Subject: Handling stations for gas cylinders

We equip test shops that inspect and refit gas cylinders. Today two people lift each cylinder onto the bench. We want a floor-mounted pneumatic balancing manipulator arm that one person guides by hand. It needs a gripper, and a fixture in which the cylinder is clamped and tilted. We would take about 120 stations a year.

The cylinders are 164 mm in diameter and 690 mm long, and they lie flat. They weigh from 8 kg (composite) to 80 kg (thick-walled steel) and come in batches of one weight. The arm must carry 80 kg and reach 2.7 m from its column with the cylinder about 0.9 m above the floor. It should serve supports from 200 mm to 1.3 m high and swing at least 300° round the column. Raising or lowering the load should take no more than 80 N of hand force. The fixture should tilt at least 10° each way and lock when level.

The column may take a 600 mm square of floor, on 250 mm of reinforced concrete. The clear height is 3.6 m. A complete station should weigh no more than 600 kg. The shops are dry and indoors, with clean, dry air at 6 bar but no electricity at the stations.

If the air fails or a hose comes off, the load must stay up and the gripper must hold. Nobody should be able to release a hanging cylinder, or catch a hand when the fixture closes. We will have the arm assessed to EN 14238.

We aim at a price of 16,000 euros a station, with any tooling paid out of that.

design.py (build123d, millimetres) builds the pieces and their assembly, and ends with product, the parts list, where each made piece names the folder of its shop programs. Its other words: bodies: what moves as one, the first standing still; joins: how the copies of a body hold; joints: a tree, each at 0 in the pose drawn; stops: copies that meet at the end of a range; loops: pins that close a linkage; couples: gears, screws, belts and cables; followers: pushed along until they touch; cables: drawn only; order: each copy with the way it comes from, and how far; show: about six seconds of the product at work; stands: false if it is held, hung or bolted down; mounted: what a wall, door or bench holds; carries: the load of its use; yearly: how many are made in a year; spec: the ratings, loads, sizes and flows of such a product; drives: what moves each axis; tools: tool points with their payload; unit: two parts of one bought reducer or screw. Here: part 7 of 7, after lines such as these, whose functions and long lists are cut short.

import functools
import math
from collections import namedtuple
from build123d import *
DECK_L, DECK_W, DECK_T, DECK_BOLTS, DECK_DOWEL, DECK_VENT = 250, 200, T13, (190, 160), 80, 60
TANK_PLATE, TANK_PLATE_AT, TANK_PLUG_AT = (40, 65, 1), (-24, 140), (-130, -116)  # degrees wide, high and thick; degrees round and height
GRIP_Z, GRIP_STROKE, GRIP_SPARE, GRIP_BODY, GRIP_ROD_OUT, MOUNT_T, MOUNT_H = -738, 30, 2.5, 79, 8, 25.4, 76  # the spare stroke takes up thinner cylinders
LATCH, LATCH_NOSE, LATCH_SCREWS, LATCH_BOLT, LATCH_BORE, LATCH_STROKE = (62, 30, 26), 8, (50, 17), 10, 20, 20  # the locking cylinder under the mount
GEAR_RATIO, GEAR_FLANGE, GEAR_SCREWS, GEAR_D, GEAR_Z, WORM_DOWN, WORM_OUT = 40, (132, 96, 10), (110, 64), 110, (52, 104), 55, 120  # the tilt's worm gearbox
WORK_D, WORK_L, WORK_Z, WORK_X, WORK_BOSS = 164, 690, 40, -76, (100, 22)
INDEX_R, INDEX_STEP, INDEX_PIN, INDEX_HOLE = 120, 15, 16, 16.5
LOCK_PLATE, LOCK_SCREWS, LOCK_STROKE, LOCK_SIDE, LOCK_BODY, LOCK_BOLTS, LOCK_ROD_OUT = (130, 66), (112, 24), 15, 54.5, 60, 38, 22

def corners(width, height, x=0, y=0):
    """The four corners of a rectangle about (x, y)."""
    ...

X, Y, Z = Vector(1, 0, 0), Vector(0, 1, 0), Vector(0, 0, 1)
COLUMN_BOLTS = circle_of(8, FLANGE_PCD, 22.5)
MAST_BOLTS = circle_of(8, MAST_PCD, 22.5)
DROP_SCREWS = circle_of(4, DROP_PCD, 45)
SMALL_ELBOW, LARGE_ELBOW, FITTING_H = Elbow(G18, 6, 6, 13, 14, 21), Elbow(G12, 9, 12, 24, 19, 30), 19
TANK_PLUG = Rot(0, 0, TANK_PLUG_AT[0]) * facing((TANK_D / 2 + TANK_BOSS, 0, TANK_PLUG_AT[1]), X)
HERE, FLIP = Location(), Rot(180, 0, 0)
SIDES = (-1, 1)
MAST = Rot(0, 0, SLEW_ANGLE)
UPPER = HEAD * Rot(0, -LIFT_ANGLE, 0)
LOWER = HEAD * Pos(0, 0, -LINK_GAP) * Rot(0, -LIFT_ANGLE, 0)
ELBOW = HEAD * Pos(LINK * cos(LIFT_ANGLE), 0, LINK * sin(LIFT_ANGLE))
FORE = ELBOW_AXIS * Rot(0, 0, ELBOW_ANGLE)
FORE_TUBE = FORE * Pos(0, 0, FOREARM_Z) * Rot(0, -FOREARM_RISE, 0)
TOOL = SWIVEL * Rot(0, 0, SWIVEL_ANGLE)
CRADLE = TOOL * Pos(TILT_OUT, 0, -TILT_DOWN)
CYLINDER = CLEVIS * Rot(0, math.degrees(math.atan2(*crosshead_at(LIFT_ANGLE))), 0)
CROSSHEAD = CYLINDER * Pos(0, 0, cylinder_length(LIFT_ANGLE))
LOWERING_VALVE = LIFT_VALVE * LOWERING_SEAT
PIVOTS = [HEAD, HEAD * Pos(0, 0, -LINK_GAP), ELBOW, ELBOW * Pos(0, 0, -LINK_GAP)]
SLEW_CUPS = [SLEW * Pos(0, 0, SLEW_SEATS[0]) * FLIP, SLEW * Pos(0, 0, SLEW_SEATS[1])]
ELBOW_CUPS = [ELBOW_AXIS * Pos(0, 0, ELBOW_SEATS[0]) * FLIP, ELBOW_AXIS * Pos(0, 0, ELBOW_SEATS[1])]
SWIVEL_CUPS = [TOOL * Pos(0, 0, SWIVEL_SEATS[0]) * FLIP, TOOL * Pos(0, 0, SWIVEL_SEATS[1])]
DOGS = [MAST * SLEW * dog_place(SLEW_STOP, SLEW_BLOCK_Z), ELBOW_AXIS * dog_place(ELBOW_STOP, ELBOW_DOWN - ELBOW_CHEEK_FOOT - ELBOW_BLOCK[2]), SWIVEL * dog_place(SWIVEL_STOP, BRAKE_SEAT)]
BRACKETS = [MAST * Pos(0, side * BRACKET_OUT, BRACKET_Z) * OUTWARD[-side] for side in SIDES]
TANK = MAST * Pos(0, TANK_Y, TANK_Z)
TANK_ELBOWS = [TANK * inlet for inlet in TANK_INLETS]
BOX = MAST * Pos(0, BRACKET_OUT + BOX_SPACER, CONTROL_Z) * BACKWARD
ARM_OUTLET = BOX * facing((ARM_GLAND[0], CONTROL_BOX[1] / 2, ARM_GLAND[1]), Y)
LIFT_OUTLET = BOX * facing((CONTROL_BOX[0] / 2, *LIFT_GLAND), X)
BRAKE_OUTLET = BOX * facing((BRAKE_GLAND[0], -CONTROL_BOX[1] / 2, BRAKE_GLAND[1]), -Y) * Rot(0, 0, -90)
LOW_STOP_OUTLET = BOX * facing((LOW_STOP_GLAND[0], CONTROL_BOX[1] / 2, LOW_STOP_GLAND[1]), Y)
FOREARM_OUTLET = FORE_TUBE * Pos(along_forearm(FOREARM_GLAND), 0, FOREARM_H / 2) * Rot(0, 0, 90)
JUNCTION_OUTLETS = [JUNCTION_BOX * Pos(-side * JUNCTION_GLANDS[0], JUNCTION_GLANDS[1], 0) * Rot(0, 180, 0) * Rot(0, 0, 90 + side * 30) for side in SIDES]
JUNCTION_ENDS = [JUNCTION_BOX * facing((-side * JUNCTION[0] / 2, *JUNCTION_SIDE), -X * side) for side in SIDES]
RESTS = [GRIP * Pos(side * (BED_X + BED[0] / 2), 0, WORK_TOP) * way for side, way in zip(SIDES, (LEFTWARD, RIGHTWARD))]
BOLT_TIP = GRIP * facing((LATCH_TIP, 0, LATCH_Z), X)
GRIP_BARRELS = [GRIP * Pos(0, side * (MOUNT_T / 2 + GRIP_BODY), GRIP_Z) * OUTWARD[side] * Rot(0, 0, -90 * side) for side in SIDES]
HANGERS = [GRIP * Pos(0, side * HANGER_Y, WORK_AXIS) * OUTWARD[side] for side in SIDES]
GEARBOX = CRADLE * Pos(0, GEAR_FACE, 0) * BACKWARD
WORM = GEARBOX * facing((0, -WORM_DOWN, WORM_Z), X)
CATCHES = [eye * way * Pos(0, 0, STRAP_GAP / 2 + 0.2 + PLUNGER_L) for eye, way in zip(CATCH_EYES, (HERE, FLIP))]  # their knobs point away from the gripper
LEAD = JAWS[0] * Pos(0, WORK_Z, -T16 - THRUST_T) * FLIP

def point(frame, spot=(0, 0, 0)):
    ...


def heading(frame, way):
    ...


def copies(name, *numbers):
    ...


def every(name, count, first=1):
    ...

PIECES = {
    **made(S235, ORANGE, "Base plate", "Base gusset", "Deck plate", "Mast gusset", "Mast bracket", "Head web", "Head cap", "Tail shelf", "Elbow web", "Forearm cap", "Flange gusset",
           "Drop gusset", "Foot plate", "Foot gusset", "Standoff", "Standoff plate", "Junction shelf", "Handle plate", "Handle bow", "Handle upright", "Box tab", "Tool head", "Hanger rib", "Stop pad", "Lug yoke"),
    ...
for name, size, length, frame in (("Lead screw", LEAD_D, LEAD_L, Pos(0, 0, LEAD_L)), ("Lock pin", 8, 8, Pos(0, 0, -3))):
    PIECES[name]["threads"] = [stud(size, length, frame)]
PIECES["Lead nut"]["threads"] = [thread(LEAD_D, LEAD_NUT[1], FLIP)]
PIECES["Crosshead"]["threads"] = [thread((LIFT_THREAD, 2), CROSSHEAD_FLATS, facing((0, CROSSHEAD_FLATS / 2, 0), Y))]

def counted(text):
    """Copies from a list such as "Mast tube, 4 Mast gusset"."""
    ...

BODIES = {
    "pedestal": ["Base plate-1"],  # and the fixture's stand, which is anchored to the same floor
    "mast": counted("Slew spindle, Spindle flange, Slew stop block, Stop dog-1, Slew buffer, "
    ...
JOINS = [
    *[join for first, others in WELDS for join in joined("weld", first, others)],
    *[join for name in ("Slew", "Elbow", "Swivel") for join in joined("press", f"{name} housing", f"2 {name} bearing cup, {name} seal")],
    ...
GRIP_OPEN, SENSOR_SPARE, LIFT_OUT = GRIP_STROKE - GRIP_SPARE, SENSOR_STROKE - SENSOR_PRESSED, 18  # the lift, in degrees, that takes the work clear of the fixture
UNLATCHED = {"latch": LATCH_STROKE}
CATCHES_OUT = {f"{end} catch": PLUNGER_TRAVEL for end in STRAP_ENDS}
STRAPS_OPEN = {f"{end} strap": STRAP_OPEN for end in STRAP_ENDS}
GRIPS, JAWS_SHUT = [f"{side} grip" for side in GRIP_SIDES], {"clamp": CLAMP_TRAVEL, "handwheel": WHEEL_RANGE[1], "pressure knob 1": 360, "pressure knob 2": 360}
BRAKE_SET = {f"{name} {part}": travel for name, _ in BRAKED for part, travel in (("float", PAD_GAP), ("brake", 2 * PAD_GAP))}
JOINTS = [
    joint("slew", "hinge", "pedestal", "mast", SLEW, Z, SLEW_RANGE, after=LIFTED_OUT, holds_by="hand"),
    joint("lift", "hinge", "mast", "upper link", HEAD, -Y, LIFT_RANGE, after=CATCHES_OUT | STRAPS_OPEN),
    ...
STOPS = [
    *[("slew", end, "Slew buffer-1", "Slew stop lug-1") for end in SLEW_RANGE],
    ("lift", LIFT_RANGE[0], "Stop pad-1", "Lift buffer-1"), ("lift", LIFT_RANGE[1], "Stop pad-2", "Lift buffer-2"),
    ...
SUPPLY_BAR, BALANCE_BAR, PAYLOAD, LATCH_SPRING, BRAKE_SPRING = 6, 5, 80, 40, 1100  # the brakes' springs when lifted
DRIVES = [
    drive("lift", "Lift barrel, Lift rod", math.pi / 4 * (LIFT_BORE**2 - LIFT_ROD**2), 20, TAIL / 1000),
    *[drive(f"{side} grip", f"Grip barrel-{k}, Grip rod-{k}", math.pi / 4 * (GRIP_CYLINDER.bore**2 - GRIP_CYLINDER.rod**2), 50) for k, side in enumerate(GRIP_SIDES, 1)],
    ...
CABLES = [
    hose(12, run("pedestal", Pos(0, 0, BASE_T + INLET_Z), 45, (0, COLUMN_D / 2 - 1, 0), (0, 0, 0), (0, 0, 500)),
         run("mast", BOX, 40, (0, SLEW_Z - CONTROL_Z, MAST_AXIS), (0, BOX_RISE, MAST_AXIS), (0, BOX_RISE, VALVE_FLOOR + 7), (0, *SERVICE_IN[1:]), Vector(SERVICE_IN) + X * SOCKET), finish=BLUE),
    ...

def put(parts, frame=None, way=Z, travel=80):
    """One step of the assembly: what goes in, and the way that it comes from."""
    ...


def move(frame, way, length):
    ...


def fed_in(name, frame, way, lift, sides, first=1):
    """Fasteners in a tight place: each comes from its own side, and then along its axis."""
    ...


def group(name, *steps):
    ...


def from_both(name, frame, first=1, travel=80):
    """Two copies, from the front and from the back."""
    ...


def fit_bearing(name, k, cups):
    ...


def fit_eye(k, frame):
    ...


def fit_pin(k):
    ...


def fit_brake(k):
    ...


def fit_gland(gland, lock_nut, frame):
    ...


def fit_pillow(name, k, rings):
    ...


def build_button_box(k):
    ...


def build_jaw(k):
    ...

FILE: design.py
def build_hanger(k):
    hanger = HANGERS[k - 1]
    return group(f"hanger {k}", put(f"Hanger-{k}"), put(f"Carriage plate-{k}", HERE, Z, 100), put(f"Latch lug-{k}", HERE), put(every("Hanger rib", 2, 2 * k - 1), hanger), put(f"Grip pad-{k}", hanger, -Z),
                 put(every("Pad limiter", 4, 4 * k - 3), hanger, -Z), put(every("Pad screw", 4, 4 * k - 3), hanger, -Z))


def fit_hanger(k):
    """With the latch's bolt held back, it rises with its jaw half open, so that its lug passes the other carriage plate."""
    hanger = HANGERS[k - 1]
    return [{"put": [f"@hanger {k}"], "path": [move(hanger, Z, GRIP_STROKE / 2), move(HERE, -Z, 100)], "aside": {"Latch bolt-1": move(BOLT_TIP, Z, LATCH_STROKE)}},
            put(f"Hanger screw-{k}", hanger), put(every("Carriage screw", 8, 8 * k - 7), HERE, -Z, 20)]


def build_bed(k, bed):
    return group(f"bed {k}", put(bed), put(f"Grip rail-{k}", HERE, -Z), put(every("Rail screw", 5, 5 * k - 4), HERE, -Z), put(f"Grip block-{k}", TOOL, -Y, 140), put(f"Grip block-{k + 2}", TOOL, Y, 140))


def build_stand_side(k, bracket):
    outward = Y * SIDES[k - 1]
    return group(f"stand side {k}", put(f"Ledge-{k}"), put(every("Ledge sleeve", 2, 2 * k - 1), HERE), put(every("Stand leg", 2, 2 * k - 1), HERE, -Z), put(f"Stand rail-{k}", TOOL, outward),
                 put(every("Stand foot", 2, 2 * k - 1), HERE, -Z), put(bracket, TOOL, outward))


def fit_strap(k):
    catch = CATCHES[k - 1]
    return [group(f"strap {k}", put(f"Strap-{k}"), put([f"Weld nut-{k}", f"Catch lug-{k}", *every("Hinge lug", 2, 2 * k - 1)], HERE)),
            group(f"catch {k}", put(f"Catch body-{k}, Catch pin-{k}"), put(f"Catch nut-{k}", catch, -Z)),
            put(f"@strap {k}", HERE, Z, 120), put(f"Strap pin-{k}", catch, Z, 45), put(f"@catch {k}", catch, Z, 30), put(f"Pressure knob-{k}", HERE)]


ENDWISE, CROSSWISE = [(x, 0) for x, _ in corners(2, 2)], [(0, y) for _, y in corners(2, 2)]
ORDER = [
    # weldments
    group("pedestal", put("Base plate"), put("Column tube", HERE), put("4 Base gusset", HERE, Z, 1300), put("8 Flange gusset", HERE), put("Column flange", HERE), put("4 Jack screw", HERE)),
    group("slew spindle", put("Slew spindle"), put("Spindle flange", HERE), put("Slew stop block", DOGS[0], X), put("Stop dog-1", HERE), put("Slew buffer", HERE, -Z, 40)),
    group("slew disc", put("Slew disc"), put("Slew stop lug", HERE)), group("swivel disc", put("Swivel disc"), put("Swivel stop lug", HERE)),
    group("mast", put("Mast tube"), put("Mast flange", HERE, -Z), put("Cylinder lug", MAST, -X), put("Lug yoke", MAST, -X), put("Deck plate", HERE), put("2 Mast gusset", MAST, X), put(copies("Mast gusset", 3, 4), MAST, -X),
          *from_both("Mast bracket", MAST), put("Clevis bush", MAST, Y), put("2 Deck pin", HERE),
          {"put": ["Mast grommet-1"], "path": [move(MAST, Y, 13), move(MAST, X, 200)]}, put("Bracket grommet", MAST, Y)),
    group("head", put("Deck plate-2"), put("2 Head cheek", HERE), put("Head web-1", MAST, -X), put("Head web-2", MAST, X), put("Head cap", HERE),
          put("Low stop valve, Low stop plunger", MAST, X), put("2 Low stop screw", MAST, X)),
    group("upper link", put("Upper link"), put("Link eye-1", UPPER, -X), put("Link eye-3", UPPER, X), *from_both("Tail plate", UPPER), put("Tail shelf", UPPER), put("2 Stop pad", UPPER, -Z),
          *fit_eye(1, UPPER), *fit_eye(3, UPPER)),
    group("lower link", put("Lower link"), put("Link eye-2", LOWER, -X), put("Link eye-4", LOWER, X), *fit_eye(2, LOWER), *fit_eye(4, LOWER)),

    group("elbow", put("Elbow housing"), put("Elbow cheek-1", ELBOW, -X), put("Elbow web", ELBOW, Y), put("Elbow cheek-2", ELBOW, Y), put("Elbow brake bracket", ELBOW, X),
          put("Elbow stop block", HERE, -Z), put("Stop dog-2", HERE, Z, 340), fit_bearing("Elbow", 1, ELBOW_CUPS), put("Elbow seal", HERE, -Z), put("Elbow spacer", HERE, Z, 120), fit_bearing("Elbow", 2, ELBOW_CUPS)),
    group("forearm", put("Forearm"), put("Elbow spindle", FORE, -X), *from_both("Root plate", FORE), put("Forearm cap", FORE, X), put("Post", HERE, -Z), put("Swivel brake bracket", HERE, -Z), put("Swivel spindle", HERE, -Z),
          put("Elbow disc", HERE, Z, 200), put("6 Elbow disc screw", HERE), put("Swivel dog", HERE, -Z), put("Dog screw", HERE, Z, 40), put("Swivel buffer", HERE, -Z, 40),
          put("Large bend gland", FOREARM_OUTLET), put("Forearm grommet", FORE_TUBE)),
    group("drop tube", put("Drop tube"), put("Drop flange", HERE), put("4 Drop gusset", HERE, -Z, 600), put("4 Foot gusset", HERE, -Z, 100), put("Foot plate", HERE, -Z),
          put("Standoff", TOOL, -Y), put("Standoff plate", TOOL, -Y), put("Junction shelf", HERE)),
    group("handlebar", put("Handle upright"), put("Handle plate", TOOL, Y), put("Handle bow-1", TOOL, -X), put("Handle bow-2", TOOL, X),
          *[{"put": every("Box tab", 2, first), "path": [move(TOOL, X, -20 * side), move(TOOL, -Y, 60)]} for first, side in zip((1, 3), SIDES)]),
    build_hanger(1), build_hanger(2), build_stand_side(1, "Lock bracket"), build_stand_side(2, "Gear bracket"),
    group("stand", put("@stand side 1"), put("2 Stand tie", TOOL, Y), put("@stand side 2", TOOL, Y), put("Stand panel", TOOL, Y), put("2 Ledge plug", TOOL, -X), put(every("Ledge plug", 2, 3), TOOL, X)),
    group("side plate 1", put("Side plate-1"), put("Axle", TOOL, -Y)), group("side plate 2", put("Side plate-2"), put("Drive axle, 2 Tilt stop", TOOL, Y)),
    # units built on the bench
    group("slew unit", put("Slew housing"), put("@slew disc", HERE), put("2 Slew disc pin", HERE), put("6 Slew disc screw", HERE), fit_bearing("Slew", 2, SLEW_CUPS), put("Slew seal", HERE), put("@slew spindle", HERE, Z, 220),
          put("Slew spacer", HERE, -Z, 160), fit_bearing("Slew", 1, SLEW_CUPS), put("Slew shield", HERE, -Z), put("Slew nut", HERE, -Z)),
    group("swivel housing", put("Swivel housing"), put("@swivel disc", HERE), put("6 Swivel disc screw", HERE), fit_bearing("Swivel", 2, SWIVEL_CUPS), put("Swivel seal", HERE)),
    group("lift cylinder", put("Lift barrel, Lift rod"), put("Lift valve", MAST, Y), put("Lowering valve", LOWERING_VALVE), put("Lowering throttle", LOWERING_VALVE), put("Rise fuse", MAST, Y), put("Silencer", MAST, Y)),
    group("crosshead", put("Crosshead"), *fit_pillow("Tail", 1, 1), *fit_pillow("Tail", 2, 2)),
    group("receiver", put("Receiver"), put("Receiver plate", TANK * Rot(0, 0, TANK_PLATE_AT[0]), X), put("Receiver plug", TANK * TANK_PLUG), put("2 Receiver fitting", TANK_ELBOWS[0]), put("Drain valve", HERE, -Z), put("Relief valve, Receiver gauge", HERE)),
    group("valve plate", put("Valve plate"), put(every("Box grommet", 3, 4), BOX), put("Valve manifold, 2 Pilot regulator", BOX), put("6 Valve screw", BOX, -Z)),
    group("control box", put("Control box"), put("Lock keeper", BOX), put("3 Box grommet, 2 Drain grommet", BOX), put("4 Plate post", BOX), put("4 Plate screw", BOX, -Z)),
    group("door", put("Door"), put("Door lock, Door lock plug", BOX), put("Door lock nut", BOX, -Z), put("Door lock cam", BOX, -Z), put("Cam screw", BOX, -Z)),
    build_button_box(1), build_button_box(2),
    group("junction box", put("Junction box"), *[step for k in (1, 2) for step in fit_gland(f"Medium bend gland-{k}", f"Medium gland nut-{k + 2}", JUNCTION_OUTLETS[k - 1])],
          *[step for k in (3, 4) for step in fit_gland(f"Large gland-{k}", f"Large gland nut-{k}", JUNCTION_ENDS[k - 3])], put(every("Cover post", 4, 5), TOOL, Y), put(every("Post screw", 4, 5), TOOL, -Y),
          put("Logic block", TOOL, Y), put("2 Logic screw", HERE)),
    group("tool head", put("Tool head"), put("Large gland-5", HERE), put("Check valve block", TOOL, -Y), put("2 Block screw", TOOL, -Y)),
    build_bed(1, "Head rail"), build_bed(2, "Datum bed"),
    group("gripper", put("Cylinder mount"), put("2 Bed dowel", TOOL, -X), put(every("Bed dowel", 2, 3), TOOL, X),
          *[step for k, barrel in enumerate(GRIP_BARRELS, 1) for step in (put(f"Grip barrel-{k}, Grip rod-{k}", barrel), put(every("Grip barrel screw", 4, 4 * k - 3), barrel, Z, 100))],
          put("4 Grip fitting", TOOL, -X), put("Latch barrel, Latch bolt", HERE, -Z), put("4 Latch screw", HERE, -Z),
          put("2 Shut valve spacer", HERE, -Z), put("Shut valve, Shut plunger", HERE, -Z), put("2 Shut valve screw", HERE, -Z),
          *[step for k, rest in enumerate(RESTS, 1)
            for step in (put(f"@bed {k}", rest), put(f"Work rest-{k}", rest), put(every("Rest limiter", 2, 2 * k - 1), rest), put(every("Rest screw", 2, 2 * k - 1), rest))],
          put("Part valve, Part plunger", TOOL, X), put(every("Block screw", 2, 3), TOOL, X), *fit_hanger(1), *fit_hanger(2)),
    *[group(f"saddle {k}", put(f"Saddle-{k}"), put(f"Saddle liner-{k}", HERE, Z, 110)) for k in (1, 2)],
    build_jaw(1), build_jaw(2),
    group("screw end", put("End plate-1"), put("Lead nut", TOOL, -X), put("4 End plate screw", TOOL, X)),
    group("clamp end", put("End plate-2"), put("Clamp barrel, Clamp rod", TOOL, X, 100), put(every("End plate screw", 4, 5), TOOL, -X), put("2 Clamp fitting", HERE)),
    group("lock", put("Lock plate"), put("Lock guide", TOOL, Y), put("Guide bush-1", TOOL, Y), put("Guide bush-2", TOOL, Y)),
    group("lock cylinder", put("Lock barrel, Lock rod"), put("Lock pin", TOOL, Y), put("2 Lock fitting", TOOL, X)),
    group("cradle", put("@saddle 2"), put("4 Guide rod", TOOL, X, 700), put("Collar set screw-1", TOOL, -Y),
          put("Rod carrier-1, Rod carrier-4", TOOL, -X, 420), put("Rod carrier-2, Rod carrier-3", TOOL, X, 420), put("4 Rod set screw", HERE), put(every("Rod set screw", 4, 5), HERE, -Z),
          put("@saddle 1", TOOL, -X, 320), put("Saddle knob", TOOL, -Y), put("Rod collar", TOOL, -X, 280), put("Collar set screw-2", TOOL, -Y),
          put("@side plate 1", TOOL, -Y), put("4 Carrier screw", TOOL, -Y), put("@side plate 2", TOOL, Y), put(every("Carrier screw", 4, 5), TOOL, Y),
          put("@jaw 1", TOOL, -X, 120), put("@screw end", TOOL, -X), put("2 Grip, 2 Rod screw", TOOL, -X), put("Thrust washer", HERE, -Z, 200), put("Lead screw", TOOL, -X, 120),
          put("Lead washer", TOOL, X), put("Lead end screw", TOOL, X), put("Handwheel", TOOL, -X), put("Handwheel pin", TOOL, Y, 40),
          put("@jaw 2", TOOL, X, 120), put("Clamp washer-2", TOOL, X), put("@clamp end", TOOL, X), put(copies("Grip", 3, 4) + copies("Rod screw", 3, 4), TOOL, X),
          put("Clamp washer-1", TOOL, -X), put("Clamp screw", TOOL, -X), *fit_pillow("Cradle", 1, 3), *fit_pillow("Cradle", 2, 4)),
    group("fixture", put("@stand"), put("@cradle", HERE, Z, 250), put(every("Pillow washer", 4, 5), HERE), put("4 Ledge screw", HERE),
          put("Tilt gearbox, Tilt gear, Tilt worm", GEARBOX), put("4 Gearbox screw", GEARBOX, Z, 110), put("Handwheel-2", WORM), put("Handwheel pin-2", WORM, X, 40),
          put("Stand valve", GEARBOX), put("2 Stand valve screw", GEARBOX), put("2 Two-hand button, Stop button-2", GEARBOX), put(every("Panel nut", 3, 9), GEARBOX, -Z, 25),
          put("@lock", TOOL, -Y), put("4 Lock plate washer", TOOL, -Y), put("4 Lock plate screw", TOOL, -Y),
          put("@lock cylinder", TOOL, -Y, 120), put("4 Lock barrel screw", TOOL, -Y)),
    # on the floor
    put("@pedestal"), put("8 Anchor stud", HERE), put("8 Anchor washer", HERE), put("8 Anchor nut", HERE), put("Air inlet", HERE, Y),
    put("@slew unit", HERE), *fed_in("Column bolt", HERE, -Z, 66, COLUMN_BOLTS), *fed_in("Column nut", HERE, Z, 23, COLUMN_BOLTS),
    put("@mast", HERE), put("Slew brake bracket", MAST, X), *fed_in("Mast screw", MAST, Z, 61, MAST_BOLTS[1:-1]), *fed_in("Long mast screw", MAST, Z, 71, [(1, 0)] * 2),
    *fed_in("Mast nut", MAST, -Z, 18, MAST_BOLTS[1:-1] + MAST_BOLTS[::7]), *fit_brake(1),
    put("@head", HERE), put("4 Deck bolt", HERE), *fed_in("Deck nut", MAST, -Z, 21, corners(*DECK_BOLTS)),
    put("@receiver", MAST, -Y), *fed_in("Receiver screw", BRACKETS[0], Z, 17, ENDWISE),
    put("4 Box spacer", BOX), put("@control box", BOX), put("4 Box washer", BOX), put("4 Box screw", BOX), *fed_in("Box nut", BRACKETS[1], Z, 13, ENDWISE),
    *fit_gland("Large gland-6", "Large gland nut-1", ARM_OUTLET), *fit_gland("Large gland-1", "Large gland nut-2", LIFT_OUTLET), *fit_gland("Small bend gland", "Small gland nut", BRAKE_OUTLET),
    *fit_gland("Small gland", "Small gland nut-2", LOW_STOP_OUTLET),
    put("@valve plate", BOX, Z, 160), put(every("Plate screw", 4, 5), BOX), put("Service unit", BOX, Z, 160), put("4 Service screw", HERE, -Z, 20),
    {"put": ["@door"], "path": [move(BOX, X, 12), move(BOX, Z, 60)]},
    put("Hinge box leaf-1, Hinge door leaf-1", BOX, X, 20), put("Hinge box leaf-2, Hinge door leaf-2", BOX, X, 20), put("8 Hinge screw", BOX, X, 15),
    put("@lift cylinder", MAST, -X, 400), put("Clevis pin", MAST, Y), put("Clevis circlip", MAST, -Y, 20),
    put("@lower link", LOWER, X, 250), *fit_pin(2),
    {"put": ["@upper link"], "path": [move(UPPER, Z, 15), move(UPPER, -X, 1700)], "aside": {"Lift rod-1": move(CYLINDER, -Z, 150)}}, *fit_pin(1),
    put(copies("Lift buffer", 1, 3), MAST, X, 70), put(copies("Lift buffer", 2, 4), MAST, -X, 70),
    put("2 Lift stop", MAST, -Y), put("4 Stop screw", MAST, -Y), put(copies("Lift stop", 3, 4), MAST, Y), put(every("Stop screw", 4, 5), MAST, Y),
    put("@elbow", ELBOW, X, 150), *fit_pin(3), *fit_pin(4),
    put("@crosshead", CROSSHEAD, Z, 100), put("4 Pillow washer", UPPER), put("4 Tail screw", UPPER), put("Rod nut", CROSSHEAD),
    put("2 Conduit clip, Conduit tee", UPPER), put("3 Clip screw", UPPER),
    put("@forearm", HERE, -Z, 200), put("Elbow shield", HERE), put("Elbow nut-1", HERE), put("Elbow nut-2", HERE), put("Elbow cap", HERE), put("4 Elbow cap screw", HERE), put("Large gland-2", HERE),
    put("Hub plug", HERE, -Z), put("Stop buffer", HERE, -Z, 40), *fit_brake(2),
    put("@swivel housing", HERE, -Z, 140), put("Swivel spacer", HERE, -Z, 100), fit_bearing("Swivel", 1, SWIVEL_CUPS), put("Swivel shield", HERE, -Z), put("Swivel nut-1", HERE, -Z), put("Swivel nut-2", HERE, -Z), *fit_brake(3),
    put("@drop tube", HERE, -Z), *fed_in("Drop screw", TOOL, -Z, 41, DROP_SCREWS),
    put("@junction box", HERE), *fed_in("Junction screw", TOOL, -Z, 17, ((1, 0), (-1, 0))), *fed_in("Junction nut", TOOL, Z, 12, ((0.3, 1), (-0.3, 1))),
    put("Junction box cover", HERE, Z, 130), put(every("Cover screw", 4, 5), TOOL, Y, 20),
    put("@tool head", HERE, -Z), *fed_in("Foot screw", TOOL, Z, 31, CROSSWISE), put("4 Foot nut", HERE, -Z, 30),
    put("@gripper", HERE, -Z, 120), put("4 Head screw", TOOL, -Y), put(every("Head screw", 4, 5), TOOL, Y), put("4 Head shim", HERE, -Z, 55),
    put("@handlebar", TOOL, -Y), put("4 Handle screw", TOOL, -Y), put("@button box 1", TOOL, -Y, 120), put("@button box 2", TOOL, -Y, 120),
    *[step for lower, upper in (((2, 5), (4, 7)), ((1, 6), (3, 8)))  # the deeper nuts first, while a spanner reaches them
      for step in (put(copies("Tab nut", *lower, *upper), TOOL, Y, 70), put(copies("Tab screw", *lower), HERE, -Z, 20), put(copies("Tab screw", *upper), HERE, Z, 20))],
    put("2 Button box cover", TOOL, Y, 30), put("4 Cover screw", TOOL, Y, 20),
    put("Gas cylinder", TOOL, X, 700), put("@fixture", HERE, -Z, 250), put("4 Stand anchor", HERE), put("4 Stand washer", HERE), put("4 Stand nut", HERE),
    *fit_strap(1), *fit_strap(2),
]

product = {
    "name": "Pneumatic balancing manipulator",
    "yearly": 120,
    "pieces": PIECES,
    "bodies": BODIES,
    "joins": JOINS,
    "joints": JOINTS,
    "stops": [{"joint": name, "at": end, "between": [a, b]} for name, end, a, b in STOPS],
    "loops": [{"between": bodies, "at": point(frame), "axis": heading(frame, way)}
              for bodies, frame, way in ((["lower link", "elbow"], PIVOTS[3], Y), (["lift rod", "upper link"], CROSSHEAD, Y), (["screw jaw", "handwheel"], LEAD, Z))],
    "couples": [{"follows": "tilt wheel", "drive": "tilt", "ratio": GEAR_RATIO, "between": ["Tilt worm-1", "Tilt gear-1"], "unit": True}],
    "followers": [{"joint": "shut plunger", "between": ["Shut plunger-1", "Latch bolt-1"], "toward": -1}, {"joint": "low stop plunger", "between": ["Low stop plunger-1", "Lower link-1"], "toward": -1}],
    "drives": DRIVES,
    "tools": [{"on": "Grip pad-1", "at": point(CRADLE, (WORK_X, 0, WORK_Z)), "payload_kg": PAYLOAD}],
    "carries": [{"on": every(name, 2), "newtons": round(9.81 * PAYLOAD)} for name in ("Grip pad", "Saddle")],
    "cables": CABLES,
    "order": ORDER,
    "show": [
        {"move": UNLATCHED, "seconds": 0.2},
        {"move": JAWS_SHUT | dict.fromkeys(GRIPS, GRIP_OPEN), "seconds": 0.8},
        {"move": dict.fromkeys([*JAWS_SHUT, *GRIPS], 0) | CATCHES_OUT, "seconds": 0.8},
        {"move": STRAPS_OPEN | {"latch": 0}, "seconds": 0.6},
        {"move": {"lift": LIFT_OUT, "lock": LOCK_STROKE}, "seconds": 1},
        {"move": {"slew": 55, "elbow": 20, "swivel": -70, "tilt": INDEX_STEP}, "seconds": 1.6},
        {"move": {"lift": -30, "lock": 0}, "seconds": 1.4},
        {"move": BRAKE_SET, "seconds": 0.3},
    ],
    "stands": False,
    "mounted": counted("Base plate, 8 Anchor stud, 4 Stand foot, 4 Stand anchor"),
    "spec": {"grams": 455000,
             "flows": [{"of": "air", "bar": SUPPLY_BAR, "bore": 8} | {mouth: point(elbow, (LARGE_ELBOW.reach - 18, 0, LARGE_ELBOW.height)) for mouth, elbow in zip(("out", "in"), TANK_ELBOWS)}]},
}
